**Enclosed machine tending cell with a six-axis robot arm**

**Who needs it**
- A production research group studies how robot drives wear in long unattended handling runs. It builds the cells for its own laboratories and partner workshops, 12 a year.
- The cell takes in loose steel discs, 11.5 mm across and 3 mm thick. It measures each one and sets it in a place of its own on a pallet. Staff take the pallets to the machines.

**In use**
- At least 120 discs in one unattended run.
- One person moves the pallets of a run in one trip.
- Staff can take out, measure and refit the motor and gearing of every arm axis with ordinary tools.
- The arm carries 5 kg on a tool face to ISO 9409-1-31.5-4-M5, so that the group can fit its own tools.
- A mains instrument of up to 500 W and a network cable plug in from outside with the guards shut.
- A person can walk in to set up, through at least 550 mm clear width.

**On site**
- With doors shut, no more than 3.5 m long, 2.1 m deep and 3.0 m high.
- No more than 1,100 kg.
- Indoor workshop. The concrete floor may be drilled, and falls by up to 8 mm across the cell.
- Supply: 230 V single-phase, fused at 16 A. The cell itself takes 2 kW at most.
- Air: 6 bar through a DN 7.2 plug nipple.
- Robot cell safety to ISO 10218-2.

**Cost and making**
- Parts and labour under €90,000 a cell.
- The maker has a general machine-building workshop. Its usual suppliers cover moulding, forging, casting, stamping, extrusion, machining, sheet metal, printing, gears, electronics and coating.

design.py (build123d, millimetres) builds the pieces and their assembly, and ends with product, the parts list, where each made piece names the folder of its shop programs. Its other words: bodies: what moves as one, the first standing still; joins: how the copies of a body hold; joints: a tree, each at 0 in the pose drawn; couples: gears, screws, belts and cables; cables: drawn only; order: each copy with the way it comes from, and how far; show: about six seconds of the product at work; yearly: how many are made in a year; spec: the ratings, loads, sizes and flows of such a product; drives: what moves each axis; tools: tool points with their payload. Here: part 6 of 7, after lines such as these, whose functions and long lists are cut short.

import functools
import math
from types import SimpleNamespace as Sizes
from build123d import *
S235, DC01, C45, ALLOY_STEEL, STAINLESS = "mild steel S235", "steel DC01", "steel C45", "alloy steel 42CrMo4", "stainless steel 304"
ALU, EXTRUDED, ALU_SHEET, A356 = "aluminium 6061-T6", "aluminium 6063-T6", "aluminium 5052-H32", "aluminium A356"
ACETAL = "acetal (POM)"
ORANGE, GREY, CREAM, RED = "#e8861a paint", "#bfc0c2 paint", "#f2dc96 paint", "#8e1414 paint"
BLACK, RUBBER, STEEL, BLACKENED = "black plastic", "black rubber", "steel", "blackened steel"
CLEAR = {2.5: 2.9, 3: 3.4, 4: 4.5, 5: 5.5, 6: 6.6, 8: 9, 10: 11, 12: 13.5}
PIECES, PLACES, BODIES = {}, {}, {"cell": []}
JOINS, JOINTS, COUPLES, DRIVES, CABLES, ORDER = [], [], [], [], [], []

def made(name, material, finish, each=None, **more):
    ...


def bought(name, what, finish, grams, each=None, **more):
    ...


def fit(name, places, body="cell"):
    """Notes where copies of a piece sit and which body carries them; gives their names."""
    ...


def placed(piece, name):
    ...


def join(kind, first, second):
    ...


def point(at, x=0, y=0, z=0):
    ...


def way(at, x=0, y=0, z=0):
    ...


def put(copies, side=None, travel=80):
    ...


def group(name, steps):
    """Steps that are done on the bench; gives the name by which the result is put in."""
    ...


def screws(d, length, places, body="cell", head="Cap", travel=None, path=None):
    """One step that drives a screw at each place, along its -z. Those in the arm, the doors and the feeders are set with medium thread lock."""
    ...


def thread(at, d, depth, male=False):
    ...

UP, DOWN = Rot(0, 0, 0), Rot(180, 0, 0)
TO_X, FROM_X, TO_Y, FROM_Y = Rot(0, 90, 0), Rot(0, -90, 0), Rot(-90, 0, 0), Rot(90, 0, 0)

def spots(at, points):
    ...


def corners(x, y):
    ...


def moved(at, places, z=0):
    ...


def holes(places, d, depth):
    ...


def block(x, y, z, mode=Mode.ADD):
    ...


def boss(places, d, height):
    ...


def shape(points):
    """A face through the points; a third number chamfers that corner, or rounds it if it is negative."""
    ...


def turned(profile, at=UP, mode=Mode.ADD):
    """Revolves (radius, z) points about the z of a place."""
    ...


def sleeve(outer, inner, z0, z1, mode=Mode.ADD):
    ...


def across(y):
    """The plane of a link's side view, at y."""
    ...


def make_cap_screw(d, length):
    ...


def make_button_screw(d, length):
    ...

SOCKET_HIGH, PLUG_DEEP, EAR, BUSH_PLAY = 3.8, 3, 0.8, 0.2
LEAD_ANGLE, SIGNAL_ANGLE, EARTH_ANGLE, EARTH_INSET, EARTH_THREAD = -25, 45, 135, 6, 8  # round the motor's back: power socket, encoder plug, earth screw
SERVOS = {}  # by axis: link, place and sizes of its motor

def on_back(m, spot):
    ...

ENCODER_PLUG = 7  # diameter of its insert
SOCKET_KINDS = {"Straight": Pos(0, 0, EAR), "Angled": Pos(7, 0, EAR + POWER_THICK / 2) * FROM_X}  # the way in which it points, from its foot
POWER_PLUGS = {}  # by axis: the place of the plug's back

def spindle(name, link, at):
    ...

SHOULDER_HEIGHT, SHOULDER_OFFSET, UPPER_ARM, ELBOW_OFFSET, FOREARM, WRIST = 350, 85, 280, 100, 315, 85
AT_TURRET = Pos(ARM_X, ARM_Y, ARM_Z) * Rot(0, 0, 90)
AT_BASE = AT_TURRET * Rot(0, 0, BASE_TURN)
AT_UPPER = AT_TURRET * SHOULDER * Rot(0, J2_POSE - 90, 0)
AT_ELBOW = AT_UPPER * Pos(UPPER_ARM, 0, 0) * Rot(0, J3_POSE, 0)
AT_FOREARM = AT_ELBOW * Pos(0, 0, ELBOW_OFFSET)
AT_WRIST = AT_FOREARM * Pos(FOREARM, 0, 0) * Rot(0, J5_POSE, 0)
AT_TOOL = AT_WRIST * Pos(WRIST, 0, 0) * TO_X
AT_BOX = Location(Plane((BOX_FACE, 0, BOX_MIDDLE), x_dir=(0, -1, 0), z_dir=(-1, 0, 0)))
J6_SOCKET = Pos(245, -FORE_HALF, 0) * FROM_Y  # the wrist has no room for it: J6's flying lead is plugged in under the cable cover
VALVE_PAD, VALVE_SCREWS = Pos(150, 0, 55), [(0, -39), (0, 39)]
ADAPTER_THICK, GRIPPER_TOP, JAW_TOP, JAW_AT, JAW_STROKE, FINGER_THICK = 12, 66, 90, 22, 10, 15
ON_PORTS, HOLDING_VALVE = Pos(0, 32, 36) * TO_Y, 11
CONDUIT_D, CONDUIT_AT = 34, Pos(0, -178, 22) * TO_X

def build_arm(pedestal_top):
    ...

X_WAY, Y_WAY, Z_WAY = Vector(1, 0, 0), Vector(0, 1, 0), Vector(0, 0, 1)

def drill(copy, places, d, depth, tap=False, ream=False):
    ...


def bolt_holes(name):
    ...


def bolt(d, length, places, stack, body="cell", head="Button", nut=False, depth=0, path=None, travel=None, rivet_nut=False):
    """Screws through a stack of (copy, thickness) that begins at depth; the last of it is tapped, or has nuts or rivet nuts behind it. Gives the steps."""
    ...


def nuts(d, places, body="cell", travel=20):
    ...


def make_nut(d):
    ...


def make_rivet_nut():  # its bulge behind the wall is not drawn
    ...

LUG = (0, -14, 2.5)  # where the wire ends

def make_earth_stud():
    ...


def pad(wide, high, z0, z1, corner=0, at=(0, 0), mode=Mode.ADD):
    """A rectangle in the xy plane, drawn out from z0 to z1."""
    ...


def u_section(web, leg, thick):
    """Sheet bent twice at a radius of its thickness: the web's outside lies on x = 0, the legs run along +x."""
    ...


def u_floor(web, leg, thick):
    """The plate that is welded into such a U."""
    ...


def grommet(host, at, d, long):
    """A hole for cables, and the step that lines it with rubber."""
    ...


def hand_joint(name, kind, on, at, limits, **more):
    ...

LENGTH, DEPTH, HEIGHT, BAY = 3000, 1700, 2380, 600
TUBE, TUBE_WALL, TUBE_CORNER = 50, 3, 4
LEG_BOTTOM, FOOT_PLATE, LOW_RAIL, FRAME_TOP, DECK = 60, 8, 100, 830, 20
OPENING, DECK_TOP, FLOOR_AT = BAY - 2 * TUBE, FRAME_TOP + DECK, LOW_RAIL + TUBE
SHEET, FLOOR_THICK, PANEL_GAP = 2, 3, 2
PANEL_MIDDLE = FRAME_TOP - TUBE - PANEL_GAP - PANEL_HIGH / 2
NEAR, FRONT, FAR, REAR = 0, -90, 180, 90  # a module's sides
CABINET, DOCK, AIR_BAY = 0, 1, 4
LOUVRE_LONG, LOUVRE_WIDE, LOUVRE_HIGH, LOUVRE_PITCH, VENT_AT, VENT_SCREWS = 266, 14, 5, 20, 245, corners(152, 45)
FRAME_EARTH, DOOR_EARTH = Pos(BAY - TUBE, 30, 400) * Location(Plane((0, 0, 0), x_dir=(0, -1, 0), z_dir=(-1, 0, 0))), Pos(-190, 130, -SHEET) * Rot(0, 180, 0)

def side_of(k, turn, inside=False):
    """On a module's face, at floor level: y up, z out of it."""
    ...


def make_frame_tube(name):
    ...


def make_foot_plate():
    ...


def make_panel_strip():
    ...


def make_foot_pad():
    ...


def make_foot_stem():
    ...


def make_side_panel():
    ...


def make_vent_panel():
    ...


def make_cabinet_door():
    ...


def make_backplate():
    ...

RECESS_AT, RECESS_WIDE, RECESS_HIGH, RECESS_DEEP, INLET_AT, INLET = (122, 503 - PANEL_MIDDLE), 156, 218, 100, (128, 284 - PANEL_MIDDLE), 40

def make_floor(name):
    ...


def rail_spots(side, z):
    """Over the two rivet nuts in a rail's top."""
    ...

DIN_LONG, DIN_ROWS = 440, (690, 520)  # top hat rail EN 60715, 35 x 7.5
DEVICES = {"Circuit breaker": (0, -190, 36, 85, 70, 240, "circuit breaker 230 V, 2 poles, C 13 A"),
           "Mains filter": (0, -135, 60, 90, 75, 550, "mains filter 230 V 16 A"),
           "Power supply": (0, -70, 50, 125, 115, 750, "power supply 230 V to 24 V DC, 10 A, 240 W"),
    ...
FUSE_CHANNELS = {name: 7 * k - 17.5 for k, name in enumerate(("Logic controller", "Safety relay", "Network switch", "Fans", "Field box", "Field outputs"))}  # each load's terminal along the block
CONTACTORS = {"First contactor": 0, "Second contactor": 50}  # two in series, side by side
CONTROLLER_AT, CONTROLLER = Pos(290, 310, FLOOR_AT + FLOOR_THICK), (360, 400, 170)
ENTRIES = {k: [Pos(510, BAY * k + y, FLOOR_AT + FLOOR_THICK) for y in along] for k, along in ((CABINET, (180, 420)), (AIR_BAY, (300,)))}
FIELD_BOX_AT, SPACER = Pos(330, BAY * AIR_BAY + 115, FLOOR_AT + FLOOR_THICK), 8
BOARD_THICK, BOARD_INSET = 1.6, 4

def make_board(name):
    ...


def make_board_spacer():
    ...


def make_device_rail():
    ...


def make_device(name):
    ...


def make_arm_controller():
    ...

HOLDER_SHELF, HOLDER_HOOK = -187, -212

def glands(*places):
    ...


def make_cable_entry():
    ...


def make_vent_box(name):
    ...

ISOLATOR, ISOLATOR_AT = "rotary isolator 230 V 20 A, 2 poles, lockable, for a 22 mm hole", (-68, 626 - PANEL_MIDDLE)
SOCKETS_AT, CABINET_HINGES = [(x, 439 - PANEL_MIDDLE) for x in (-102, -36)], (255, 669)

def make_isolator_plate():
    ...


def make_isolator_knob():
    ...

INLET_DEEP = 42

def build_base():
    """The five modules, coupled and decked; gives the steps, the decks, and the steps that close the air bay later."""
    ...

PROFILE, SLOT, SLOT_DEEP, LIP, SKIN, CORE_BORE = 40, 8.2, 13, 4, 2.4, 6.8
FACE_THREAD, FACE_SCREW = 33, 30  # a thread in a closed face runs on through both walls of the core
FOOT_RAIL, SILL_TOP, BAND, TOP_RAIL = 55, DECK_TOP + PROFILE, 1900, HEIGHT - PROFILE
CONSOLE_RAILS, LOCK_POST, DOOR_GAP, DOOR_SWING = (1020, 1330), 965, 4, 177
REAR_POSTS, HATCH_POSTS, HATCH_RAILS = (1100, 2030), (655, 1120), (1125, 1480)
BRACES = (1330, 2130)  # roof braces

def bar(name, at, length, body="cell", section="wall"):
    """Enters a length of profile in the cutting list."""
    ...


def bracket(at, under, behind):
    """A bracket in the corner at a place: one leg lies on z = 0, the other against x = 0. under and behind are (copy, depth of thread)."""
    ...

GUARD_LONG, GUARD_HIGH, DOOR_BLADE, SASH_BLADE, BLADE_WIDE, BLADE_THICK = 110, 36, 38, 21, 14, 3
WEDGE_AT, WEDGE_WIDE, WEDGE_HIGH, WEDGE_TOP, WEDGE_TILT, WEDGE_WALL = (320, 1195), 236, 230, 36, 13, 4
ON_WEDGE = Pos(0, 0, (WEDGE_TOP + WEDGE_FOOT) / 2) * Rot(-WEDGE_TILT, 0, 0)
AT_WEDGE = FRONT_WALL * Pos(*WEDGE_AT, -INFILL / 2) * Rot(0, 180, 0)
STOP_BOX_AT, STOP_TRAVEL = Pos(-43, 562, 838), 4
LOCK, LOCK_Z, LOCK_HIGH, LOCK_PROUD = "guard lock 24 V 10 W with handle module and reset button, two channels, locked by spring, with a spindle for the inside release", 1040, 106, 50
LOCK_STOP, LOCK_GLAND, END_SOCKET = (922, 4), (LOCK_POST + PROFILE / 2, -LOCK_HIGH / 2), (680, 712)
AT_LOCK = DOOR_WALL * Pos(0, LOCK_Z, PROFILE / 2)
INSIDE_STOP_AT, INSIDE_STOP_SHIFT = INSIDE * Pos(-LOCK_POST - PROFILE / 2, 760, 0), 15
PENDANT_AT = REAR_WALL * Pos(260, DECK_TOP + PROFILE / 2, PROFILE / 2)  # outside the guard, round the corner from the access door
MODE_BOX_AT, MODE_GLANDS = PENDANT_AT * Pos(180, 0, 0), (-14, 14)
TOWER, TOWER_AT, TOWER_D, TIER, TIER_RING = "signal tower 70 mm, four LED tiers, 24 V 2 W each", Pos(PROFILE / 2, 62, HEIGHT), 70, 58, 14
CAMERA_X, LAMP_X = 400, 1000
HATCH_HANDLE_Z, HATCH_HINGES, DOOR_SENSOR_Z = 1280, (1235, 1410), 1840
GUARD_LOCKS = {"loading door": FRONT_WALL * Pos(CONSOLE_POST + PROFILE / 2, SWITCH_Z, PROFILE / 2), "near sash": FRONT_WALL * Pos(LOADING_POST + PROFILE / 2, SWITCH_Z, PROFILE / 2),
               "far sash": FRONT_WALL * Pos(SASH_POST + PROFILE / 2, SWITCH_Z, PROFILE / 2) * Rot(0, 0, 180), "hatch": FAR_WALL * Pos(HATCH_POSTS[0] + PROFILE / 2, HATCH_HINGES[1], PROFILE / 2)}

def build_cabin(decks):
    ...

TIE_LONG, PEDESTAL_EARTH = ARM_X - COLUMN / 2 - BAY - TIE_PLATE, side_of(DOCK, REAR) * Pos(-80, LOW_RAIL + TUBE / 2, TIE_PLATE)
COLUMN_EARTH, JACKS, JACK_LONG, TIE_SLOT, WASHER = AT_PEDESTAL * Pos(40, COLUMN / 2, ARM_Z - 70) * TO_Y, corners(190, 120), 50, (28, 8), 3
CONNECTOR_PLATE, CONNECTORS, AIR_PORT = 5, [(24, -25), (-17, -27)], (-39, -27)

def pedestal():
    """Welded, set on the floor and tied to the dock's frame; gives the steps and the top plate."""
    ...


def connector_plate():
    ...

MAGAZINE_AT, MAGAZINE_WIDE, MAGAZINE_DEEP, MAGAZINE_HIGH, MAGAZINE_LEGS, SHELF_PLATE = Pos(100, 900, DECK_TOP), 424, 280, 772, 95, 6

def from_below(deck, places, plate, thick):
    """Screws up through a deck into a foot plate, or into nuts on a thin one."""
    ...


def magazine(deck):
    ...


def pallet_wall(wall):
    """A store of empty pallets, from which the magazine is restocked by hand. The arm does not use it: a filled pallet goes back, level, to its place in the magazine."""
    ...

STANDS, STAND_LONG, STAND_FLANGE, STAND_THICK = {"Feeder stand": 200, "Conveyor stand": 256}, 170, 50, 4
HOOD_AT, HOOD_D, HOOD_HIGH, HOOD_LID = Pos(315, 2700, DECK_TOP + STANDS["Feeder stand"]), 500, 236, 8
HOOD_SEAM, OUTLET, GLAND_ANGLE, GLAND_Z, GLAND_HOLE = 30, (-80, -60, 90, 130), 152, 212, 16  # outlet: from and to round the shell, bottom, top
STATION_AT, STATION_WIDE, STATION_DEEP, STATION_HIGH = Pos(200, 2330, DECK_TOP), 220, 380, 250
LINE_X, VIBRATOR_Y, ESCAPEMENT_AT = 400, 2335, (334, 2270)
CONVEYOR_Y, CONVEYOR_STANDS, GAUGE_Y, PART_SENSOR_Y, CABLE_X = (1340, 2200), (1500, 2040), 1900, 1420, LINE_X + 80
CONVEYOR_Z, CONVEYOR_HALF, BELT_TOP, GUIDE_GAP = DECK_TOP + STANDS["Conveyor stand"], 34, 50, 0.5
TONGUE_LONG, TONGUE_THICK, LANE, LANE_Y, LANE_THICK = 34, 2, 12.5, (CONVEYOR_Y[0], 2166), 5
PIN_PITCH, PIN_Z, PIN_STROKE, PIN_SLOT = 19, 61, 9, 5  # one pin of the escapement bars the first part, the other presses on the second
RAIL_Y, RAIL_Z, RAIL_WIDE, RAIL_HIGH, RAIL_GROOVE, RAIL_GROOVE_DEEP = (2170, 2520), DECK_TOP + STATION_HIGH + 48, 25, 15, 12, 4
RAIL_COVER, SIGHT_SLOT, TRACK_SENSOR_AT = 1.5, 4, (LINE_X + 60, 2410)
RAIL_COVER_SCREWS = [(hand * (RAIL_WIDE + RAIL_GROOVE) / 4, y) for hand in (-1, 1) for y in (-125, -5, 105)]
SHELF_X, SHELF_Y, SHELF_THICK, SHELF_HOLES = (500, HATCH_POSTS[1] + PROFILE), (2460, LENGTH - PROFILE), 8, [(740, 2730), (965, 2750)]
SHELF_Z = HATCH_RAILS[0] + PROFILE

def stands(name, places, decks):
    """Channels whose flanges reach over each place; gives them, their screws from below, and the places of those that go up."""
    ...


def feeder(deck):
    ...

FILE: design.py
@bought("Part sensor", "optical proximity sensor 24 V with background suppression, on a side bracket", "#1e1e20 paint", 60)
def make_part_sensor():
    with BuildPart() as sensor:
        block((0, 4), (-18, 18), (20, 84))
        block((-CONVEYOR_HALF - 8, 4), (-7, 7), (66, 84))
        bolt_holes("Part sensor")
    return sensor.part


@bought("Gauging head", "optical gauging head 24 V 5 W, fork type", "#1e1e20 paint", 900)
def make_gauging_head():
    with BuildPart() as head:
        block((0, 6), (-60, 60), (4, 56))
        block((0, 24), (-30, 30), (56, 150))
        block((-70, 0), (-30, 30), (110, 150))
        boss([Pos(-34, 0, 110) * DOWN], 30, 22)
        boss([Pos(0, 0, 130) * FROM_Y], 26, 90)
        bolt_holes("Gauging head")
    return head.part


def station(decks):
    at, top_z = STATION_AT * Pos(STATION_DEEP / 2, -STATION_WIDE / 2, 0) * Rot(0, 0, 90), DECK_TOP + STATION_HIGH
    shell, foot, top = fit("Station shell", at), fit("Station foot", at), fit("Station top", at * Pos(0, 0, STATION_HIGH - SHELF_PLATE))
    join("weld", foot + top, shell)
    vibrator_at, escapement_at, rail_at = Pos(LINE_X, VIBRATOR_Y, top_z), Pos(*ESCAPEMENT_AT, top_z), Pos(LINE_X, sum(RAIL_Y) / 2, RAIL_Z)
    vibrator, escapement, track = fit("Linear feeder", vibrator_at), fit("Escapement", escapement_at), fit("Feed rail", rail_at)
    pins = []
    for name, y, back in (("gate pin", -PIN_PITCH / 2, 0), ("holding pin", PIN_PITCH / 2, PIN_STROKE)):
        pin_at = escapement_at * Pos(-back, y, PIN_Z) * TO_X
        pins += fit("Escapement pin", pin_at, name)
        hand_joint(name, "slide", "cell", pin_at * Pos(0, 0, 34), (back - PIN_STROKE, back))
        DRIVES.append({"joint": name, "by": [escapement[0], pins[-1]], "rated": 25, "peak": 30, "speed": 150, "brake": False})
    whole = group("station", [put(shell), put(foot + top, Y_WAY, STATION_WIDE + 10), put(vibrator, Z_WAY, 30),
                              *bolt(5, 16, [vibrator_at * Pos(0, y, -SHELF_PLATE) * DOWN for y in (-50, 50)], [(top, SHELF_PLATE), (vibrator, 14)], head="Cap")])
    cover_at, watch_at = rail_at * Pos(0, 0, RAIL_HIGH), Pos(*TRACK_SENSOR_AT, top_z)
    cover, watch = fit("Rail cover", cover_at), fit("Track sensor", watch_at)
    sunk = spots(Pos(LINE_X, VIBRATOR_Y, RAIL_Z + RAIL_HIGH - RAIL_GROOVE_DEEP), [(0, -20), (0, 60)])
    drill(track, sunk, 8, 5)
    steps = [put(whole, Z_WAY, 40), grommet(top, Pos(CABLE_X, VIBRATOR_Y, top_z), 24, SHELF_PLATE), *from_below(decks[3], spots(Pos(STATION_AT.position.X + STATION_DEEP / 2, 2280, 0), corners(130, 35)), foot, SHELF_PLATE), put(track, -Y_WAY, 350),
             *bolt(4, 20, moved(UP, sunk, -5), [(track, RAIL_HIGH - RAIL_GROOVE_DEEP - 5), (vibrator, 15)], head="Cap"),
             {"put": cover, "path": [(0, 0, 3), (0, -80, 0), (0, 0, 60)]}, *bolt(3, 8, spots(cover_at * Pos(0, 0, RAIL_COVER), RAIL_COVER_SCREWS), [(cover, RAIL_COVER), (track, RAIL_HIGH)]),
             put(watch, Z_WAY, 40), *bolt(5, 12, spots(watch_at, [(0, -16, 5), (0, 16, 5)]), [(watch, 5), (top, SHELF_PLATE)]),
             {"put": escapement + pins, "path": [(-20, 0, 0), (0, 0, 80)]}, *bolt(5, 16, spots(escapement_at, [(0, -38, 10), (0, 38, 10)]), [(escapement, 10), (top, SHELF_PLATE)], head="Cap")]
    legs, leg_screws, upward = stands("Conveyor stand", [Pos(LINE_X, y, DECK_TOP) for y in CONVEYOR_STANDS], decks[2:4])
    line_at, chute_at = Pos(LINE_X, sum(CONVEYOR_Y) / 2, CONVEYOR_Z), Pos(LINE_X, CONVEYOR_Y[0], CONVEYOR_Z)
    head_at, sensor_at = (Pos(LINE_X + CONVEYOR_HALF, y, CONVEYOR_Z) for y in (GAUGE_Y, PART_SENSOR_Y))
    frame, belt, head, chute, sensor = fit("Conveyor frame", line_at), fit("Conveyor belt", line_at), fit("Gauging head", head_at), fit("Drop chute", chute_at), fit("Part sensor", sensor_at)
    lane_at = Pos(LINE_X, sum(LANE_Y) / 2, CONVEYOR_Z + BELT_TOP + GUIDE_GAP + LANE_THICK / 2)
    guides, heads = fit("Lane guide", [lane_at, lane_at * Rot(0, 180, 0)]), spots(lane_at, [(hand * (CONVEYOR_HALF - 4), y, LANE_THICK / 2) for hand in (1, -1) for y in (-375, -125, 125, 375)])
    drill(guides, heads[:4], 4.8, LANE_THICK)  # coarse holes, in which the long strips can grow
    line = group("conveyor", [put(frame + belt), put(legs, -Z_WAY, 20), *bolt(6, 16, upward, [(frame, 14)], depth=STAND_THICK), put(guides, Z_WAY, 20), *bolt(4, 12, heads, [(frame, 10)], depth=LANE_THICK),
                              put(head, X_WAY, 100), *bolt(5, 16, [head_at * Pos(6, y, 24) * TO_X for y in (-45, 45)], [(head, 6), (frame, 12)], head="Cap"),
                              put(sensor, X_WAY, 60), *bolt(4, 12, [sensor_at * Pos(4, y, 30) * TO_X for y in (-11, 11)], [(sensor, 4), (frame, 10)]), put(chute, -Y_WAY, 60),
                              *(bolt(4, 12, [chute_at * Pos(0, y, 30) * turn * Pos(0, 0, CONVEYOR_HALF + 4) for y in (20, 38)], [(chute, 4), (frame, 10)])[0] for turn in (TO_X, FROM_X))])
    return steps + [put(line, -X_WAY, 500), *leg_screws]


@made("Transfer shelf", ALU_SHEET, "aluminium")
def make_transfer_shelf():  # its two holes hold the tubs from which the bowl is filled by hand
    with BuildPart() as shelf:
        (x0, x1), y0, y1 = SHELF_X, SHELF_Y[0], SHELF_Y[1] - 2
        extrude(shape([(x0, y0, -5), (x1, y0, -5), (x1, y1, -5), (x0 + 90, y1, -5), (x0 + 90, y0 + 130, -40), (x0, y0 + PROFILE, -5)]), SHELF_THICK)
        holes(spots(Pos(0, 0, SHELF_THICK), SHELF_HOLES), 110, SHELF_THICK)
        bolt_holes("Transfer shelf")
    return shelf.part


def transfer_shelf(deck, wall):
    leg_at = Pos(SHELF_X[0] + PROFILE / 2, SHELF_Y[0] + PROFILE / 2, DECK_TOP)
    leg, shelf = bar("Shelf leg", leg_at, SHELF_Z - DECK_TOP, section="plain"), fit("Transfer shelf", Pos(0, 0, SHELF_Z))
    steps = [put(leg, Z_WAY, 30), *bolt(8, 30, [leg_at * Pos(0, 0, -DECK) * DOWN], [(deck, DECK), (leg, 20)], head="Cap", path=[(0, 0, -100), (0, 100, 0), (-BAY, 0, 0)]), {"put": shelf, "path": [(0, 0, 30), (0, -80, 0)]},
             *bolt(8, 20, [leg_at * Pos(0, 0, SHELF_Z - DECK_TOP + SHELF_THICK)], [(shelf, SHELF_THICK), (leg, 20)])]
    for x in (HATCH_POSTS[0] + 100, HATCH_POSTS[1] - 60):
        steps += bracket(Pos(x, SHELF_Y[1], SHELF_Z) * Rot(0, 0, -90) * DOWN, (shelf, SHELF_THICK), (wall.hatch_sill, FACE_THREAD))
    return steps


# ---------------------------------------------------------------- trolley and dock: pallets are taken to and from the loading door on it by hand
TROLLEY_AT, TROLLEY_WIDE, TROLLEY_DEEP, CASTOR_HIGH, WHEEL_D, CASTOR_TRAIL = Pos(0, BAY * (DOCK + 0.5), 0), 480, 420, 130, 100, 32
SEAM_Z, SEAM, TROLLEY_TOP, TROLLEY_PLATE = 494, 12, 770, 6
BINS = {"Low bin": (CASTOR_HIGH, SEAM_Z), "High bin": (SEAM_Z + SEAM, TROLLEY_TOP)}
CASTORS, UPRIGHTS, UPRIGHT_Z = [(x, y) for x in (36, TROLLEY_DEEP - 36) for y in (-170, 170)], (-196, 196), (250, 745)
BAR_X, BAR_Z, BAR_D, BAR_WALL, GUIDE_THICK = -100, 768, 30, 2, 10
EDGE_SCREWS = (-228, 228), (590, 710)  # for the dividers that each job needs
CASTOR, CASTOR_STEM = "swivel castor with M10 stem, rubber wheel 100 mm, 80 kg", 17


@made("{} shell", DC01, GREY, each=BINS)
def make_bin_shell(name):
    with BuildPart() as shell:
        extrude(u_section(TROLLEY_WIDE, TROLLEY_DEEP, SHEET), BINS[name][1] - BINS[name][0])
        bolt_holes(f"{name} shell")
    return shell.part


@made("{}", S235, GREY, each=("Trolley plate", "Bin floor"))
def make_trolley_plate(name):
    with BuildPart() as plate:
        extrude(u_floor(TROLLEY_WIDE, TROLLEY_DEEP, SHEET), TROLLEY_PLATE)
        bolt_holes(name)
    return plate.part


BIN_BACKS = {"Low bin lip": 70, "High bin back": TROLLEY_TOP - SEAM_Z - SEAM - TROLLEY_PLATE}  # the low bin is filled over its lip, which the dock's sensor sees, the high one from above


@made("{}", DC01, GREY, each=BIN_BACKS)
def make_bin_back(name):
    with BuildPart() as back:
        pad(BIN_BACKS[name], TROLLEY_WIDE - 2 * SHEET, -SHEET, 0)
    return back.part


@made("Trolley bumper", "HDPE", "#161616 plastic")
def make_trolley_bumper():
    with BuildPart() as bumper:
        pad(TROLLEY_DEEP, TROLLEY_WIDE, 0, SEAM, 4, (TROLLEY_DEEP / 2, 0))
        bolt_holes("Trolley bumper")
    return bumper.part


@bought("Castor fork", CASTOR, "zinc steel", 380, threads=[thread(Pos(0, 0, CASTOR_HIGH + CASTOR_STEM), 10, CASTOR_STEM, male=True)])
def make_castor_fork():
    with BuildPart() as fork:
        turned([(0, 106), (30, 106), (30, 120, 3), (24, 122), (24, CASTOR_HIGH), (5, CASTOR_HIGH), (5, CASTOR_HIGH + CASTOR_STEM, 0.8), (0, CASTOR_HIGH + CASTOR_STEM)])
        for y in (-17.1, 20.1):
            extrude(across(y) * shape([(-CASTOR_TRAIL - 12, 38, -10), (-CASTOR_TRAIL + 10, 38, -10), (22, 108), (-22, 108), (-CASTOR_TRAIL - 12, 66)]), 3, dir=(0, -1, 0))
        boss([Pos(-CASTOR_TRAIL, -23, WHEEL_D / 2) * TO_Y], 10, 46)
    return fork.part


@bought("Castor wheel", CASTOR, "#5b5c5e plastic", 230)
def make_castor_wheel():
    with BuildPart() as wheel:
        side = [(5.05, 17), (14, 17), (16, 9), (36, 9), (38, 15), (WHEEL_D / 2, 15, -6)]
        turned([*side, *((r, -y, *edge) for r, y, *edge in side[::-1])], TO_Y)
    return wheel.part


@bought("Bar bracket", "handle bracket for 30 mm tube, with clamp screw thread M5", BLACK, 90)
def make_bar_bracket():
    x, z = BAR_X + PROFILE / 2, BAR_Z - UPRIGHT_Z[1]
    with BuildPart() as holder:
        extrude(Plane.XZ * shape([(18, 0), (18, 8), (-14, 8), (x + 10, z + 16), (x - 4, z - 19), (-24, 0)]), 16, both=True)
        boss([Pos(x, -16, z) * TO_Y], BAR_D + 10, 32)
        holes([Pos(x, 16, z) * TO_Y], BAR_D + 0.04, 32)
        bolt_holes("Bar bracket")
    return holder.part


@made("Push bar", EXTRUDED, "#e2e3e6 anodised aluminium")
def make_push_bar():
    with BuildPart() as tube:
        sleeve(BAR_D, BAR_D - 2 * BAR_WALL, UPRIGHTS[0] - 16, UPRIGHTS[1] + 16)
    return tube.part


@bought("Tube plug", f"plug for tube {BAR_D} x {BAR_WALL}", BLACK, 4, material="TPE")
def make_tube_plug():
    with BuildPart() as plug:
        turned([(0, -8), (BAR_D / 2 - BAR_WALL + 0.3, -8, 1), (BAR_D / 2 - BAR_WALL + 0.3, 0), (BAR_D / 2, 0), (BAR_D / 2, 3, 1), (0, 3)])
    return plug.part


@made("Dock guide", ACETAL, "#161616 plastic")
def make_dock_guide():
    inner, outer = TROLLEY_WIDE / 2 + 0.5, BAY / 2 - 5
    with BuildPart() as guide:
        extrude(shape([(TUBE + 4, outer), (TUBE + 4, inner + 10), (TUBE + 60, inner), (TROLLEY_DEEP, inner), (TROLLEY_DEEP, inner - 30), (TROLLEY_DEEP + 60, inner - 30, -5), (TROLLEY_DEEP + 60, outer, -5)]), GUIDE_THICK / 2, both=True)
        holes([Pos(TROLLEY_DEEP, inner, GUIDE_THICK / 2)], 9, GUIDE_THICK)  # relief for the trolley's corner
        bolt_holes("Dock guide")
    return guide.part


@bought("Trolley sensor", "inductive sensor 24 V with holding magnet, 60 N", "#e8c21c plastic", 60)
def make_trolley_sensor():
    with BuildPart() as sensor:
        block((0, 14), (-14, 14), (0, 26))
        block((14, 44), (-14, 14), (0, 5))
        bolt_holes("Trolley sensor")
    return sensor.part


def dock():
    steps = []
    for turn, flip in ((FAR, UP), (NEAR, DOWN)):
        guide = fit("Dock guide", TROLLEY_AT * Pos(0, 0, FLOOR_AT + GUIDE_THICK / 2) * flip)
        heads = rail_spots(side_of(DOCK, turn), FLOOR_AT + GUIDE_THICK)
        drill(guide, heads if turn == FAR else [], CLEAR[6], GUIDE_THICK)
        steps += [put(guide, Z_WAY, 30), put(fit("Large washer", heads), Z_WAY, 15), screws(6, 25, moved(UP, heads, WASHER))]
    at = TROLLEY_AT * Pos(TROLLEY_DEEP + 1, TROLLEY_WIDE / 2 - 10, FLOOR_AT + GUIDE_THICK)
    sensor = fit("Trolley sensor", at)
    return steps + [put(sensor, Z_WAY, 30), *bolt(4, 12, spots(at, [(23, 0, 5), (36, 0, 5)]), [(sensor, 5), (["Dock guide-1"], GUIDE_THICK)])]

def trolley():
    at, body = TROLLEY_AT, "trolley"
    low, high = (fit(f"{name} shell", at * Pos(0, 0, z), body) for name, (z, _) in BINS.items())
    plates = fit("Trolley plate", [at * Pos(0, 0, z) for z in (CASTOR_HIGH, SEAM_Z - TROLLEY_PLATE)], body)
    bumper, floor = fit("Trolley bumper", at * Pos(0, 0, SEAM_Z), body), fit("Bin floor", at * Pos(0, 0, SEAM_Z + SEAM), body)
    lip, back = (fit(name, at * Pos(TROLLEY_DEEP, 0, z + TROLLEY_PLATE + tall / 2) * TO_X, body) for (name, tall), (z, _) in zip(BIN_BACKS.items(), BINS.values()))
    join("weld", plates + lip, low)
    join("weld", floor + back, high)
    steps = [put(group("low bin", [put(low), put(plates, X_WAY, TROLLEY_DEEP + 10), put(lip, X_WAY, 20)])), put(bumper, Z_WAY, 20),
             put(group("high bin", [put(high), put(floor, -Z_WAY, 20), put(back, X_WAY, 20)]), Z_WAY, 20),
             *bolt(10, 35, spots(at * Pos(0, 0, SEAM_Z + SEAM + TROLLEY_PLATE), CASTORS), [(floor, TROLLEY_PLATE), (bumper, SEAM), (plates[1:], TROLLEY_PLATE)], body, "Cap", nut=True)]
    castors = fit("Castor fork", spots(at, CASTORS), body)
    for k, hub in enumerate(spots(at * Pos(-CASTOR_TRAIL, 0, WHEEL_D / 2), CASTORS), 1):
        castors += fit("Castor wheel", hub, f"castor {k}")
        spindle(f"castor {k}", body, hub * TO_Y)
    steps += [put(castors, -Z_WAY, 30), nuts(10, spots(at * Pos(0, 0, CASTOR_HIGH + TROLLEY_PLATE), CASTORS), body, travel=BIN_BACKS["Low bin lip"] + 20)]
    steps += bolt(4, 8, [at * Pos(0, y, z) * FROM_X for y in EDGE_SCREWS[0] for z in EDGE_SCREWS[1]], [(high, SHEET)], body, nut=True)
    holders = []
    for y in UPRIGHTS:
        foot = at * Pos(-PROFILE / 2, y, UPRIGHT_Z[0]) * Rot(0, 0, 90)
        upright, holder = bar("Trolley upright", foot, UPRIGHT_Z[1] - UPRIGHT_Z[0], body, "plain"), fit("Bar bracket", at * Pos(-PROFILE / 2, y, UPRIGHT_Z[1]), body)
        steps.append(put(upright, -X_WAY, 20))
        for shell, z in ((low, 300), (high, 690)):
            steps += bolt(6, FACE_SCREW, [at * Pos(SHEET, y, z) * TO_X], [(shell, SHEET), (upright, FACE_THREAD)], body)
        steps += [put(holder, Z_WAY, 40), *bolt(8, 20, [at * Pos(-PROFILE / 2, y, UPRIGHT_Z[1] + 8)], [(holder, 8), (upright, 20)], body)]
        holders += holder
    push_bar = fit("Push bar", at * Pos(BAR_X, 0, BAR_Z) * TO_Y, body)
    clamps = [at * Pos(BAR_X, y, BAR_Z) * Rot(0, -150, 0) * Pos(0, 0, BAR_D / 2 + 12) for y in UPRIGHTS]
    drill(holders, moved(UP, clamps[:1], -7), 5, 6, tap=True)
    steps += [put(push_bar, Y_WAY, TROLLEY_WIDE), screws(5, 12, clamps, body, "Button")]
    for end in (at * Pos(BAR_X, 0, BAR_Z) * turn * Pos(0, 0, UPRIGHTS[1] + 16) for turn in (TO_Y, FROM_Y)):
        plug = fit("Tube plug", end, body)
        join("press", plug, push_bar)
        steps.append(put(plug, way(end, z=1), 15))
    hand_joint(body, "slide", "cell", at * Pos(TROLLEY_DEEP / 2, 0, FLOOR_AT) * FROM_X, (0, TROLLEY_DEEP + 80), comes_out=True)
    return [put(group(body, steps), -X_WAY, TROLLEY_DEEP + 150)]


# ---------------------------------------------------------------- the whole cell goes together from the floor up
def build_cell():
    steps, decks, closing = build_base()
    steps += [grommet(deck, Pos(*spot, DECK_TOP), 40, DECK) for deck, spot in zip((decks[0], decks[4], decks[4]), DECK_HOLES)]
    pedestal_steps, top = pedestal()
    steps += [*pedestal_steps, *build_arm(top), *connector_plate(), *magazine(decks[1]), *feeder(decks[4]), *station(decks)]
    cabin_steps, walls = build_cabin(decks)
    return steps + cabin_steps + pallet_wall(walls.rear) + transfer_shelf(decks[4], walls.far) + closing + trolley()


DECK_HOLES = [(85, 85), (400, 2500), (100, 2860)]  # for cables
ORDER.extend(build_cell())


# ================================================================ cables and hoses
# Fixed runs are tied to the frames and profiles every 300 mm; the ties are not drawn
POWER_LEAD, SIGNAL_LEAD, GREY_CORD, AIR_TUBE, EARTH_WIRE = "#d96a14 rubber", "#2f7d4a rubber", "#a9abad rubber", "#e8e4d4 plastic", "#9ab42a rubber"
LOOP_X, LOOP_Y, LOOP_BOTTOM, LOOP_TOP, LOOP_PITCH = 25, BAY - TUBE - 30, 345, 765, 10  # the loop of the cabinet door's leads, which lie side by side
LINKS = {"turret": AT_TURRET, "upper arm": AT_UPPER, "elbow": AT_ELBOW, "forearm": AT_FOREARM, "wrist": AT_WRIST, "gripper": AT_TOOL}


def on(body, *points, at=None):
    """Corners of a cable's way: in a link's own coordinates, in those of a place, or in the cell's."""
    frame = at or LINKS.get(body, UP)
    return [(body, Vector(point(frame, *p))) for p in points]


def cable(d, finish, way_points):
    """Straight runs between the corners, which are rounded to three and a half diameters."""
    through = [(*way_points[0], (way_points[1][1] - way_points[0][1]).normalized())]
    for (_, before), (body, here), (_, after) in zip(way_points, way_points[1:], way_points[2:]):
        come, go = (here - before).normalized(), (after - here).normalized()
        trim = min(max(3.5 * d * math.tan(math.radians(come.get_angle(go)) / 2), d), 0.49 * (here - before).length, 0.49 * (after - here).length)
        through += [(body, here - come * trim, come), (body, here + go * trim, go)]
    through.append((*way_points[-1], (way_points[-1][1] - way_points[-2][1]).normalized()))
    CABLES.append({"d": d, "finish": finish, "through": [[body, [round(v, 1) for v in at], [round(v, 3) for v in heading]] for body, at, heading in through]})


def motor_end(name, lane):
    """The last corners of a lead: into the motor's power plug, or across its back into the encoder's."""
    link, at, m = SERVOS[name]
    if lane > 0:
        before = {"J1": on("cell", (-50, -28, 28), at=AT_BASE), "J4": on("elbow", (-74, -28, 80)), "J5": on("forearm", (162, -57, 7))}.get(name, [])
        return before + on("forearm" if name == "J6" else link, (0, 0, {"J1": 30, "J2": 42, "J4": 30}.get(name, 22)), (0, 0, 0), at=POWER_PLUGS[name])
    d, high = ENCODER_PLUG, SOCKET_HIGH + (ENCODER_PLUG - 1) / 2
    return on(link, (-d - {"J1": 56, "J2": 60, "J4": 42}.get(name, 23), 0, high), (-d, 0, high), at=at * on_back(m, m.signal))


def arm_harness():
    """A power trunk and a signal trunk, each of single ETFE cores in a braided sleeve, run side by side and get thinner at each branch; the air tube runs with them as far as J2.
    Phases and earth are 0.75 mm2 for 750 W (4 A), 0.5 for 400 W (2.7 A) and 0.25 for 100 W (1 A); the brakes' cores are 0.25. The encoders share one bus."""
    box = AT_BASE * AT_BOX

    def up_the_waist(port, x, y, rise):
        return (on("cell", (*port, -11), (*port, -56), at=box) + on("cell", (-58 + x, y, 18), (x, y, 18), (x, y, 85), at=AT_BASE) + on("turret", (x, y, 304), at=AT_BASE)
                + on("turret", (28, -36, 318 + rise)))

    def through_shoulder(rise):
        return on("turret", (28, -36, 318 + rise), (46, -39, SHOULDER_HEIGHT + rise), (SHOULDER_OFFSET, -39, SHOULDER_HEIGHT + rise))

    for lane, finish, port, (waist, upper, fore), y, z in zip((1, -1), (POWER_LEAD, SIGNAL_LEAD), CONNECTORS, ((8, 6.5, 4.5), (6, 5, 3.5)), (-3, 4), (1.75, -2.25)):
        trunk = up_the_waist(port, 0, y, 4 * lane)
        turret, elbow, forearm = trunk[-1:], on("elbow", (-42, -40, 34 + 4 * lane)), on("forearm", (150, -28, 3 * lane))
        cable(waist, finish, trunk)
        cable(upper, finish, through_shoulder(4 * lane) + on("upper arm", (4 * lane, -97, 0), (60, -97, 4 * lane), (UPPER_ARM, -97, 4 * lane)) + on("elbow", (-4 * lane, -39, 0)) + elbow)
        cable(fore, finish, elbow + on("elbow", (-62, -20, 70), (-62, 0, ELBOW_OFFSET + z), (-20, 0, ELBOW_OFFSET + z)) + on("forearm", (145, 0, z)) + forearm)
        to_wrist = on("forearm", (168, -50, 0)) if lane > 0 else on("forearm", (185, -65, 18), (255, -65, 18), (FOREARM - 6, -66, 3)) + on("wrist", (-7, -42, 3))
        branches = {"J1": trunk[:2], "J2": turret, "J3": elbow, "J4": elbow, "J5": forearm, "J6": forearm + to_wrist}
        for name, route in branches.items():
            cable(SERVOS[name][2].cord if lane > 0 else 3, finish, route + motor_end(name, lane))
    for name, (link, at, m) in SERVOS.items():  # from each motor's brake and winding to its socket, and the earth core from there to its lug
        outlet = on(link, (0, 0, EAR), at=at * on_back(m, m.lead))
        if name == "J6":
            outlet = (on(link, (0, 0, 11), (-28, 0, 11), at=at * on_back(m, m.lead)) + on("wrist", (-7, -42, -3)) + on("forearm", (FOREARM - 6, -66, -3), (280, -66, 0))
                      + on("forearm", (0, 0, -14), (0, 0, 0), at=AT_FOREARM * J6_SOCKET * SOCKET_KINDS["Angled"]))
        cable(m.cord, POWER_LEAD, on(link, (0, 0, m.iron - m.stack - m.turns), at=at * m.lead) + outlet)
        near = m.clamp_circle / 2 - 8
        round_the_back = [point(Rot(0, 0, angle) * Pos(r, 0, m.encoder - high)) for angle, r, high in ((LEAD_ANGLE + 12, m.lead.position.length, 7), (15, near, 12), (60, near, 12), (105, near, 12))]
        cable(1.5, EARTH_WIRE, on(link, *round_the_back, at=at) + on(link, (0, -10, m.encoder_length + 9), (0, -10, EAR), at=at * m.earth))
    cable(4, AIR_TUBE, up_the_waist(AIR_PORT, -5.1, 1.2, 0))
    for z, finish in ((2.2, AIR_TUBE), (-2.2, RUBBER)):  # air and the tool's signals, out through the far cover and into the conduit
        cable(4, finish, through_shoulder(5 * z) + on("upper arm", (0, -95, z), (0, -132, z), (-50, -140, 12 + z)) + on("upper arm", (-z, 0, -50), (-z, 0, 5), at=AT_UPPER * CONDUIT_AT))
    cable(2.5, EARTH_WIRE, on("upper arm", (0, -11, 0.4), (0, -19, 3), (14, -34, 13), at=PLACES["Earth lug"][4]) + on("upper arm", (60, -97, 9), (UPPER_ARM, -97, 9))
          + on("elbow", (-9, -39, 0), (-42, -40, 38)))  # to the trunk's branch in the elbow
    board = SPACER + BOARD_THICK + 6
    for x, lane in ((-24, -4), (24, 4)):  # to the battery board's two plugs
        end = (CONNECTORS[1][0] + lane, CONNECTORS[1][1] + 6)
        cable(3, SIGNAL_LEAD, on("cell", (x, 4, -board), (x, 4, -40), (*end, -40), (*end, -11), at=box))


def dress_pack():
    def station(body, at, heading):
        return [body, point(at), [round(v, 3) for v in Vector(way(at, *heading)).normalized()]]

    holder, valves = AT_UPPER * CONDUIT_AT, AT_FOREARM * VALVE_PAD
    CABLES.append({"d": CONDUIT_D - 2, "finish": RUBBER, "through": [
        station("upper arm", holder * Pos(0, 0, 5), (0, 0, 1)), station("upper arm", holder * Pos(0, 0, 230), (0, 0, 1)), station("elbow", AT_ELBOW * Pos(70, -150, 170), (0.6, 0.1, 0.8)),
        station("elbow", AT_ELBOW * Pos(190, -130, 380), (0.3, 0.3, 0.9)), station("forearm", valves * Pos(30, -30, 330), (-0.3, 0.9, -0.2)), station("forearm", valves * Pos(0, 8, 200), (0, 0, -1)),
        station("forearm", valves * Pos(0, 8, 78), (0, 0, -1))]})
    for lane, d, finish in ((-5, 4, AIR_TUBE), (5, 4, AIR_TUBE), (0, 3, RUBBER)):  # open, shut, and the jaws' sensors; one loose turn round the flange lets J6 turn either way
        turn = [station("wrist" if k < 2 else "gripper", AT_WRIST * Rot(90 * k, 0, 0) * Pos(58 + 11 * k + lane, 68, 0), (0.1, 0, 1)) for k in (1, 2, 3)]
        CABLES.append({"d": d, "finish": finish, "through": [
            station("forearm", valves * Pos(18, 22, 36 + lane), (1, 0, 0)), station("forearm", AT_FOREARM * Pos(250, 102, 54 + lane), (1, 0.3, -0.4)), station("wrist", AT_WRIST * Pos(44 + lane, 104, 22), (0.6, -0.3, 0.7)),
            *turn, station("gripper", AT_TOOL * Pos(20, 78, 28 + lane), (-1, -0.2, 0.1)), station("gripper", AT_TOOL * Pos(0, 32 + HOLDING_VALVE, 34 + lane), (0, -1, 0))]})


def terminal(name, end, along=0):
    """From a rail device's upper (1) or lower (-1) terminals out to the wiring run in front of the backplate."""
    name, along = ("Contactor", along + CONTACTORS[name]) if name in CONTACTORS else (name, along)
    row, x, _, high, deep, *_ = DEVICES[name]
    return on("cell", (x + along, DIN_ROWS[row] + end * high / 2, 0.45 * deep), (x + along, DIN_ROWS[row] + end * 80, 0.45 * deep), at=side_of(CABINET, REAR, inside=True))


def cell_wiring():
    def link(d, finish, first, second, *between):
        cable(d, finish, first + on("cell", *between) + second[::-1])

    def entry(k, hole):
        """Down through a cable entry to the floor."""
        x, y, _ = point(glands(*ENTRIES[k])[hole])
        return [(x, y, z) for z in (300, 6)]

    def fused(load):
        return terminal("Fuse block", -1, FUSE_CHANNELS[load])

    def lug(at, body="cell"):
        return on(body, LUG, (0, LUG[1] - 24, 8), (0, LUG[1] - 34, 45), at=at)

    def up_to_cabin(lane):
        x, y = DECK_HOLES[0][0] + 7 * (lane % 3 - 1), DECK_HOLES[0][1] + 7 * (lane // 3 - 1)
        return [(400, y + 40, 760), (x, y, 760), (x, y, DECK_TOP + 24)]

    def controller(y):
        return on("cell", (380, y, CONTROLLER_AT.position.Z + CONTROLLER[2]), (380, y, 390))

    def field_box(x):
        return on("cell", (x, 0, 110), (x, 0, 190), at=FIELD_BOX_AT)

    def door_loop(lead, lane):
        """Hangs slack behind the door, then rises beside the hinges, where it takes the swing as twist."""
        (x, y, _), step = lead[-1][1], LOOP_PITCH * lane
        return lead + on("cabinet door", (x, y, LOOP_BOTTOM + step), (LOOP_X + step, LOOP_Y, LOOP_BOTTOM + step)) + on("cell", (LOOP_X + step, LOOP_Y, LOOP_TOP - step))

    def door(x, y, deep, lane):
        return door_loop(on("cabinet door", (x, y, -deep), (x, y, -deep - 40 - LOOP_PITCH * lane), at=on_door), lane)

    def to_pedestal(y, z):
        """Under the modules and through the duct, so that nothing lies on the floor that is walked on."""
        return [(480, BAY * (DOCK + 0.5) + y, 8), (590, BAY * (DOCK + 0.5) + y, z), (1040 + y, BAY * (DOCK + 0.5) + y, z), (1040 + y, 780, 90)]

    def up_to_arm(lane):
        """Tied round the column, then in a loop to the connector plate."""
        return [(1075 - lane, 760 - lane, 260), (1300, 765 - lane, 260), (1500, 690 - lane, 300), (1450 + lane, 920, 720)]

    on_door = side_of(CABINET, FRONT) * Pos(0, PANEL_MIDDLE, 0)
    board = side_of(CABINET, REAR, inside=True) * Pos(140, DIN_ROWS[1], SPACER + BOARD_THICK)
    # mains
    link(9, GREY_CORD, terminal("Terminal block", -1, -40), on("cell", (700, -60, 6)), (430, 200, 600), *entry(CABINET, 0), (700, 70, 6))
    link(7, GREY_CORD, terminal("Terminal block", 1, -40), door(ISOLATOR_AT[0], ISOLATOR_AT[1] + 5, 55, 4), (400, 400, 760))
    link(7, GREY_CORD, terminal("Circuit breaker", 1), door(ISOLATOR_AT[0], ISOLATOR_AT[1] - 5, 55, 3), (380, 480, 740))
    link(6, GREY_CORD, terminal("Circuit breaker", -1, 8), terminal("Socket breaker", -1), (470, 470, 600), (470, 220, 600))
    link(6, GREY_CORD, terminal("Socket breaker", 1), door(*SOCKETS_AT[0], 28, 0), (380, 220, 750))
    for first, second, end in (("Circuit breaker", "Mains filter", -1), ("Mains filter", "Power supply", 1), ("Mains filter", "First contactor", 1), ("First contactor", "Second contactor", -1)):
        link(6, GREY_CORD, terminal(first, end, -8), terminal(second, end, -8))
    link(7, GREY_CORD, terminal("Second contactor", 1), controller(250), (380, 250, 760))
    link(6, GREY_CORD, terminal("Mains filter", 1, 12), controller(220), (390, 420, 780), (380, 220, 780))  # control power, which the contactors leave on
    # earth: a wire to each stud
    link(4, EARTH_WIRE, terminal("Terminal block", -1, 45), lug(FRAME_EARTH), (480, 80, 560))
    link(4, EARTH_WIRE, terminal("Terminal block", -1, 30), door_loop(lug(on_door * DOOR_EARTH, "cabinet door")[:2], 2), (300, 400, 600))
    link(4, EARTH_WIRE, terminal("Terminal block", -1, 15), lug(PEDESTAL_EARTH), (420, 140, 580), *entry(CABINET, 2), (530, 560, 6), (530, 760, 6), (660, 800, 30))
    link(4, EARTH_WIRE, lug(COLUMN_EARTH), on("cell", (0, -11, 0.4), (0, -24, 14), (0, -30, 110), at=PLACES["Earth lug"][-1]), (1330, 1090, 800))
    link(4, EARTH_WIRE, field_box(100), lug(Pos(0, BAY * AIR_BAY, 0) * FRAME_EARTH))
    # 24 V, signals and network in the cabinet
    link(6, RUBBER, terminal("Power supply", -1, 12), terminal("Fuse block", 1))
    for name in ("Logic controller", "Safety relay", "Network switch"):
        link(4, RUBBER, fused(name), terminal(name, -1, -18))
    for name in ("First contactor", "Second contactor"):
        link(4, RUBBER, terminal("Safety relay", 1, 12), terminal(name, -1, 12))
    link(4, RUBBER, fused("Fans"), on("cell", (300, SHEET + 30, VENT_AT + 45), (300, 80, VENT_AT + 45)), (420, 200, 420), (300, 80, 420))
    link(5, RUBBER, terminal("Logic controller", -1, 50), on("cell", (0, -29, 4), (0, -90, 4), at=board), (514, 220, 430))
    link(5, SIGNAL_LEAD, terminal("Network switch", -1, -6), terminal("Logic controller", -1, -50))
    link(5, SIGNAL_LEAD, terminal("Network switch", -1, 6), controller(280))
    link(5, SIGNAL_LEAD, terminal("Network switch", -1, 0), door(*SOCKETS_AT[1], 28, 1), (400, 330, 440))
    link(5, RUBBER, terminal("Safety relay", -1), controller(320))
    link(5, RUBBER, terminal("Safety relay", -1, -12), terminal("Logic controller", -1, 62))
    coil = [(x, y, 10 + 9 * turn + 2 * k) for turn in range(5) for k, (x, y) in enumerate(((-110, -620), (110, -620), (110, HOLDER_HOOK + 4), (-110, HOLDER_HOOK + 4)))]
    pendant_lead, mode_lead = (on("cell", (x, -20, 20), (x, -90, 20), (x, -640, 60), at=MODE_BOX_AT) for x in MODE_GLANDS)
    link(6, RUBBER, on("cell", (-90, HOLDER_SHELF + 30, 25), (-125, HOLDER_SHELF + 30, 25), *coil, (-110, -660, 60), (110, -680, 60), at=PENDANT_AT), pendant_lead)
    link(6, RUBBER, controller(360), mode_lead, (430, 400, 390), *entry(CABINET, 11), (570, 100, 6), (DEPTH + 60, 100, 6), (DEPTH + 60, 450, 6))
    link(5, RUBBER, terminal("Safety relay", -1, 16), on("cell", (INSIDE_STOP_SHIFT, 0, 38), (22, 0, 20), (30, -28, 20), (30, -70, 20), at=INSIDE_STOP_AT), (420, 440, 400), *entry(CABINET, 12), (580, 62, 6), (955, 62, 6))
    link(4, RUBBER, terminal("Logic controller", 1, -60), on("cell", (TROLLEY_DEEP + 15, BAY * 1.5 + TROLLEY_WIDE / 2 - 10, 178), (500, BAY * 1.5 + TROLLEY_WIDE / 2 - 10, 178)), (430, 440, 590), *entry(CABINET, 8), (500, 1100, 6), (500, 1100, 178))
    # the arm
    for (x, y), d, lane, in_duct in zip(CONNECTORS, (14, 8), (1, 2), (-10, 4)):
        link(d, RUBBER, controller(400 + 40 * lane)[:1] + on("cell", (380, 400 + 40 * lane, 430)), on("cell", (x, y, 69), (x, y, 190), at=AT_BASE * AT_BOX),
             (*entry(CABINET, 2 + lane)[0][:2], 430), entry(CABINET, 2 + lane)[1][:2] + (8,), *to_pedestal(in_duct, 62), *up_to_arm(-in_duct))
    # up through the deck
    brace, top = TOP_RAIL + PROFILE / 2, TOP_RAIL - 12
    link(5, RUBBER, on("cell", (0, 29, 4), (0, 60, 4), (0, 75, 50), at=board), on("cell", (12.5, 0, 20), (50, 0, 20), at=TOWER_AT), (440, 160, 600), *up_to_cabin(0), (70, 62, 1000))
    link(5, SIGNAL_LEAD, terminal("Network switch", 1, 8), on("cell", (0, -70, -28), at=AT_WEDGE * ON_WEDGE) + on("cell", (-5, WEDGE_AT[0], WEDGE_AT[1] - 80), (20, WEDGE_AT[0], WEDGE_AT[1] - 80), (60, WEDGE_AT[0], WEDGE_AT[1] - 80)), (400, 260, 600), *up_to_cabin(1), (60, 70, WEDGE_AT[1] - 80))
    link(5, RUBBER, terminal("Safety relay", 1, -16), on("cell", (0, 0, 38), (14, 0, 32), at=STOP_BOX_AT) + on("cell", (95, STOP_BOX_AT.position.Y, DECK_TOP + 20)), (400, 330, 600), *up_to_cabin(7))
    link(5, GREY_CORD, terminal("Safety relay", 1, 0), on("cell", (LOCK_GLAND[0], -22, LOCK_Z - LOCK_HIGH / 2 - 20), (LOCK_GLAND[0], -22, 900), (950, -50, DECK_TOP + 20), (LOCK_STOP[0], -50, DECK_TOP + 20), (LOCK_STOP[0], 90, DECK_TOP + 20)),
         (400, 315, 600), *up_to_cabin(5))
    cable(3, RUBBER, on("cell", (LOCK_GLAND[0], -LOCK_HIGH / 2 - 18, 22), (LOCK_GLAND[0], -30, 22), (LOCK_STOP[0], -30, 22), (*LOCK_STOP, 22), (*LOCK_STOP, LOCK_PROUD - 16), at=AT_LOCK))
    for name, at in GUARD_LOCKS.items():
        end = at * Pos(0, math.copysign(GUARD_LONG / 2, way(at, y=1)[2]), GUARD_HIGH / 2)
        x, y, _ = point(end)
        link(5, RUBBER, terminal("Safety relay", 1, 6), on("cell", point(end), (x, y, BAND + 20)), (400, 300, 600), *up_to_cabin(3), (58, 70, 1000), (58, 70, BAND + 20), *[(58, y, BAND + 20)] * (name == "hatch"))
    link(4, RUBBER, terminal("Safety relay", 1, -6), on("cell", (LOCK_POST + PROFILE / 2, 48, DOOR_SENSOR_Z + 35), (LOCK_POST + PROFILE / 2, 48, BAND + 20)), (400, 305, 600), *up_to_cabin(8), (72, 48, 1000), (72, 48, BAND + 20))
    for lane, y in zip((2, 6), BRACES):
        link(4, RUBBER, terminal("Logic controller", 1, 20), on("cell", (LAMP_X - 270, y - 16, brace), (LAMP_X - 330, y - 16, brace), (600, y - 60, top), (62, y - 60, top)), (400, 400, 600), *up_to_cabin(lane), (62, 76, 1000), (62, 76, top))
    link(5, SIGNAL_LEAD, terminal("Network switch", 1, 0), on("cell", (CAMERA_X - 22, BRACES[0] - 26, top - 30), (72, BRACES[0] - 26, top - 30)), (400, 280, 600), *up_to_cabin(4), (72, 76, 1000), (72, 76, top - 30))
    # along the floor to the far module
    computer = on("cell", (110, 0, 45), (160, 0, 45), (160, 0, 150), at=Pos(0, BAY * AIR_BAY, 0) * CONTROLLER_AT)
    link(8, GREY_CORD, terminal("Second contactor", 1, 12), field_box(90), (410, 240, 750), (410, 330, 420), *entry(CABINET, 5), (470, 500, 6), (470, 2500, 6), *entry(AIR_BAY, 0)[::-1])
    link(6, RUBBER, fused("Field box"), field_box(80), *entry(CABINET, 6), (485, 500, 6), (485, 2500, 6), *entry(AIR_BAY, 1)[::-1])
    link(4, SIGNAL_LEAD, terminal("Network switch", -1, 10), computer, *entry(CABINET, 7), (450, 500, 6), (450, 2500, 6), *entry(AIR_BAY, 2)[::-1])
    link(5, SIGNAL_LEAD, terminal("Network switch", -1, 16), field_box(-45), (430, 330, 400), *entry(CABINET, 9), (440, 520, 6), (440, 2500, 6), *entry(AIR_BAY, 3)[::-1])
    # the field box's outputs take their 24 V through the third poles of both contactors
    link(4, RUBBER, fused("Field outputs"), terminal("First contactor", 1, 12), (420, 206, 440), (420, 288, 770))
    link(4, RUBBER, terminal("First contactor", -1, 2), terminal("Second contactor", -1, 2))
    link(6, RUBBER, terminal("Second contactor", 1, -12), field_box(-75), (400, 262, 750), (400, 400, 420), *entry(CABINET, 10), (430, 540, 6), (430, 2500, 6), *entry(AIR_BAY, 5)[::-1])
    link(4, RUBBER, field_box(70), computer)
    hole, hood = DECK_HOLES[1], HOOD_AT.position
    under = [(*hole, 700), (*hole, DECK_TOP + 30)]
    link(6, RUBBER, field_box(50), on("cell", (0, 140, 25), (0, 170, 25), (0, 170, -80), at=HOOD_AT), *under, (hood.X, hood.Y, 900))
    link(5, RUBBER, field_box(-90), on("cell", (42, 0, 0), (75, 0, -10), (60, 0, -130), (0, 0, -290), at=HOOD_AT * Rot(0, 0, GLAND_ANGLE) * Pos(HOOD_D / 2, 0, GLAND_Z)), (*DECK_HOLES[2], 700), (*DECK_HOLES[2], DECK_TOP + 20))
    top_z = DECK_TOP + STATION_HIGH
    for x, route in ((30, [(LINE_X + 22, VIBRATOR_Y, top_z + 28), (CABLE_X, VIBRATOR_Y, top_z + 28), (CABLE_X, VIBRATOR_Y, 900)]), (10, [(LINE_X - 66, 2300, top_z + 76), (LINE_X - 66, 2400, top_z + 90), (CABLE_X, VIBRATOR_Y + 3, top_z + 110), (CABLE_X, VIBRATOR_Y + 3, 910)]),
                     (0, [(TRACK_SENSOR_AT[0] + 6, TRACK_SENSOR_AT[1], top_z + 83), (CABLE_X + 20, TRACK_SENSOR_AT[1], top_z + 83), (CABLE_X + 5, VIBRATOR_Y, top_z + 60), (CABLE_X + 5, VIBRATOR_Y, 905)]),
                     (-10, [(LINE_X + CONVEYOR_HALF, 2150, CONVEYOR_Z + 25), (594, 2150, CONVEYOR_Z + 25), (594, 2200, 870), (594, 2450, 870), (450, 2450, 870)]),
                     (-20, [(LINE_X + CONVEYOR_HALF + 4, PART_SENSOR_Y, CONVEYOR_Z + 74), (470, PART_SENSOR_Y, CONVEYOR_Z + 74), (470, 1500, CONVEYOR_Z + 25), (470, 2100, CONVEYOR_Z + 25),
                            (588, 2140, CONVEYOR_Z + 25), (588, 2200, 890), (588, 2446, 890), (450, 2446, 890)]),
                     (-30, [(LINE_X + 58, GAUGE_Y, CONVEYOR_Z + 110), (600, GAUGE_Y, CONVEYOR_Z + 110), (600, 2200, 880), (600, 2448, 880), (450, 2448, 880)])):
        link(4, RUBBER, field_box(x), on("cell", *route), *under)
    # air: from the inlet through the service unit, then to the arm's connector plate and the escapement
    unit = side_of(AIR_BAY, FRONT) * Pos(RECESS_AT[0], PANEL_MIDDLE + RECESS_AT[1] + 8, -RECESS_DEEP + 28)
    inlet = side_of(AIR_BAY, FRONT) * Pos(INLET_AT[0], PANEL_MIDDLE + INLET_AT[1], 0)
    link(8, "#2a5db0 plastic", on("cell", (0, 0, -INLET_DEEP), (0, 0, -76), at=inlet), on("cell", (50, 0, 0), (108, 0, 0), (108, -150, 0), at=unit))
    outlet = on("cell", (-50, 0, 0), (-108, 0, 0), (-108, -150, 0), at=unit)
    link(6, "#2a5db0 plastic", outlet, on("cell", (LINE_X - 121, ESCAPEMENT_AT[1] + PIN_PITCH / 2, top_z + 102), (LINE_X - 121, ESCAPEMENT_AT[1] + PIN_PITCH / 2, top_z + 130), (CABLE_X, VIBRATOR_Y - 4, top_z + 130), (CABLE_X, VIBRATOR_Y - 4, 920)), (200, 2650, 380), *under)
    link(6, RUBBER, outlet, on("cell", (*AIR_PORT, CONNECTOR_PLATE + 8), (*AIR_PORT, 190), at=AT_BASE * AT_BOX), (300, 2720, 380), *entry(AIR_BAY, 4), (530, 2500, 6), (530, 1100, 6), *to_pedestal(14, 62), *up_to_arm(-14))
    link(4, RUBBER, field_box(-60), on("cell", (26, -23, 0), (26, -68, 0), (26, -68, -70), at=unit))
    link(6, GREY_CORD, terminal("Network switch", -1, -10), on("cell", *((END_SOCKET[0], y, z) for y, z in ((PROFILE / 2 + 24, END_SOCKET[1]), (90, END_SOCKET[1]), (120, 6)))), *entry(CABINET, 1))


arm_harness()
dress_pack()
cell_wiring()

# The arm grips a pallet in the magazine, draws it out, and steps its pockets under the chute while the escapement lets one part go for each; then it takes the pallet back.
AXES_IN_SHOW = ("J1", "J2", "J3", "J4", "J5", "J6")
OPEN_JAWS, SHUT_JAWS = ({"left jaw": gap, "right jaw": gap} for gap in (JAW_STROKE, 1.2))
LET_GO, REFILL = {"gate pin": -PIN_STROKE, "holding pin": PIN_STROKE}, {"gate pin": 0, "holding pin": 0}
IN_MAGAZINE, BEFORE_MAGAZINE, DRAWN_OUT = (78.63, 45.67, 28.07, -20.4, -75.46, 17.05), (77.23, 34.11, 43.79, -20.69, -79.74, 16.41), (67.8, -8.9, 84.6, -35.7, -81.4, 28.7)
BEFORE_CHUTE = (56, 54, 80, -14, -128, 0)
POCKET_POSES = [(59.98, 60.57, 61.81, -10.13, -122.51, 1.51), (61.55, 69.14, 42.77, -8.93, -112.12, 2.91), (59.24, 81.34, 17.59, -12.64, -99.56, 6.67)]


def pose(seconds, angles=(), **slides):
    return {"move": dict(zip(AXES_IN_SHOW, angles)) | slides, "seconds": seconds}


SHOW = [pose(1, BEFORE_MAGAZINE, **OPEN_JAWS), pose(0.3, IN_MAGAZINE), pose(0.2, **SHUT_JAWS), pose(0.2, **OPEN_JAWS), pose(0.3, BEFORE_MAGAZINE), pose(0.4, DRAWN_OUT, **SHUT_JAWS), pose(0.6, BEFORE_CHUTE),
        *(step for angles in POCKET_POSES for step in (pose(0.3, angles, **REFILL), pose(0.2, **LET_GO))),
        pose(0.5, BEFORE_CHUTE, **REFILL), pose(0.6, DRAWN_OUT), pose(0.4, BEFORE_MAGAZINE), pose(1, (0, 0, 0, 0, 0, 0))]

if __name__ == "__main__":
    assembly = Compound(children=[
        *placed(make_frame_tube("Frame leg"), "Frame leg"),  # Frame leg
        *placed(make_frame_tube("Hinge leg"), "Hinge leg"),  # Hinge leg
        *placed(make_foot_plate(), "Foot plate"),  # Foot plate
        *placed(make_frame_tube("Drilled rail"), "Drilled rail"),  # Drilled rail
        *placed(make_rivet_nut(), "Rivet nut"),  # Rivet nut
        *placed(make_frame_tube("Frame rail"), "Frame rail"),  # Frame rail
        *placed(make_panel_strip(), "Panel strip"),  # Panel strip
        *placed(make_frame_tube("Coupling rail"), "Coupling rail"),  # Coupling rail
        *placed(make_earth_stud(), "Earth stud"),  # Earth stud
        *placed(make_nut(8), "Nut M8"),  # Nut M8
        *placed(make_foot_pad(), "Foot pad"),  # Foot pad
        *placed(make_foot_stem(), "Foot stem"),  # Foot stem
        *placed(make_floor("Cabinet floor"), "Cabinet floor"),  # Cabinet floor
        *placed(make_button_screw(6, 16), "Button screw M6x16"),  # Button screw M6x16

        *placed(make_arm_controller(), "Arm controller"),  # Arm controller
        *placed(make_cable_entry(), "Cable entry"),  # Cable entry
        *placed(make_button_screw(6, 12), "Button screw M6x12"),  # Button screw M6x12
        *placed(make_cap_screw(4, 20), "Cap screw M4x20"),  # Cap screw M4x20
        *placed(make_nut(4), "Nut M4"),  # Nut M4
        *placed(make_backplate(), "Backplate"),  # Backplate
        *placed(make_device_rail(), "Device rail"),  # Device rail
        *placed(make_device("Circuit breaker"), "Circuit breaker"),  # Circuit breaker
        *placed(make_device("Mains filter"), "Mains filter"),  # Mains filter
        *placed(make_device("Power supply"), "Power supply"),  # Power supply
        *placed(make_device("Contactor"), "Contactor"),  # Contactor
        *placed(make_device("Socket breaker"), "Socket breaker"),  # Socket breaker
        *placed(make_device("Terminal block"), "Terminal block"),  # Terminal block
        *placed(make_button_screw(4, 8), "Button screw M4x8"),  # Button screw M4x8
        *placed(make_device("Logic controller"), "Logic controller"),  # Logic controller
        *placed(make_device("Safety relay"), "Safety relay"),  # Safety relay
        *placed(make_device("Network switch"), "Network switch"),  # Network switch
        *placed(make_device("Fuse block"), "Fuse block"),  # Fuse block
        *placed(make_board_spacer(), "Board spacer"),  # Board spacer
        *placed(make_board("Tower board"), "Tower board"),  # Tower board
        *placed(make_button_screw(3, 8), "Button screw M3x8"),  # Button screw M3x8
        *placed(make_button_screw(5, 12), "Button screw M5x12"),  # Button screw M5x12
        *placed(make_vent_panel(), "Vent panel"),  # Vent panel
        *placed(make_vent_box("Fan tray"), "Fan tray"),  # Fan tray
        *placed(make_button_screw(4, 12), "Button screw M4x12"),  # Button screw M4x12
        *placed(make_side_panel(), "Side panel"),  # Side panel
        *placed(make_cabinet_door(), "Cabinet door"),  # Cabinet door
        *placed(make_isolator_knob(), "Isolator knob"),  # Isolator knob
        *placed(make_vent_box("Inlet filter"), "Inlet filter"),  # Inlet filter
        *placed(make_isolator_plate(), "Isolator plate"),  # Isolator plate
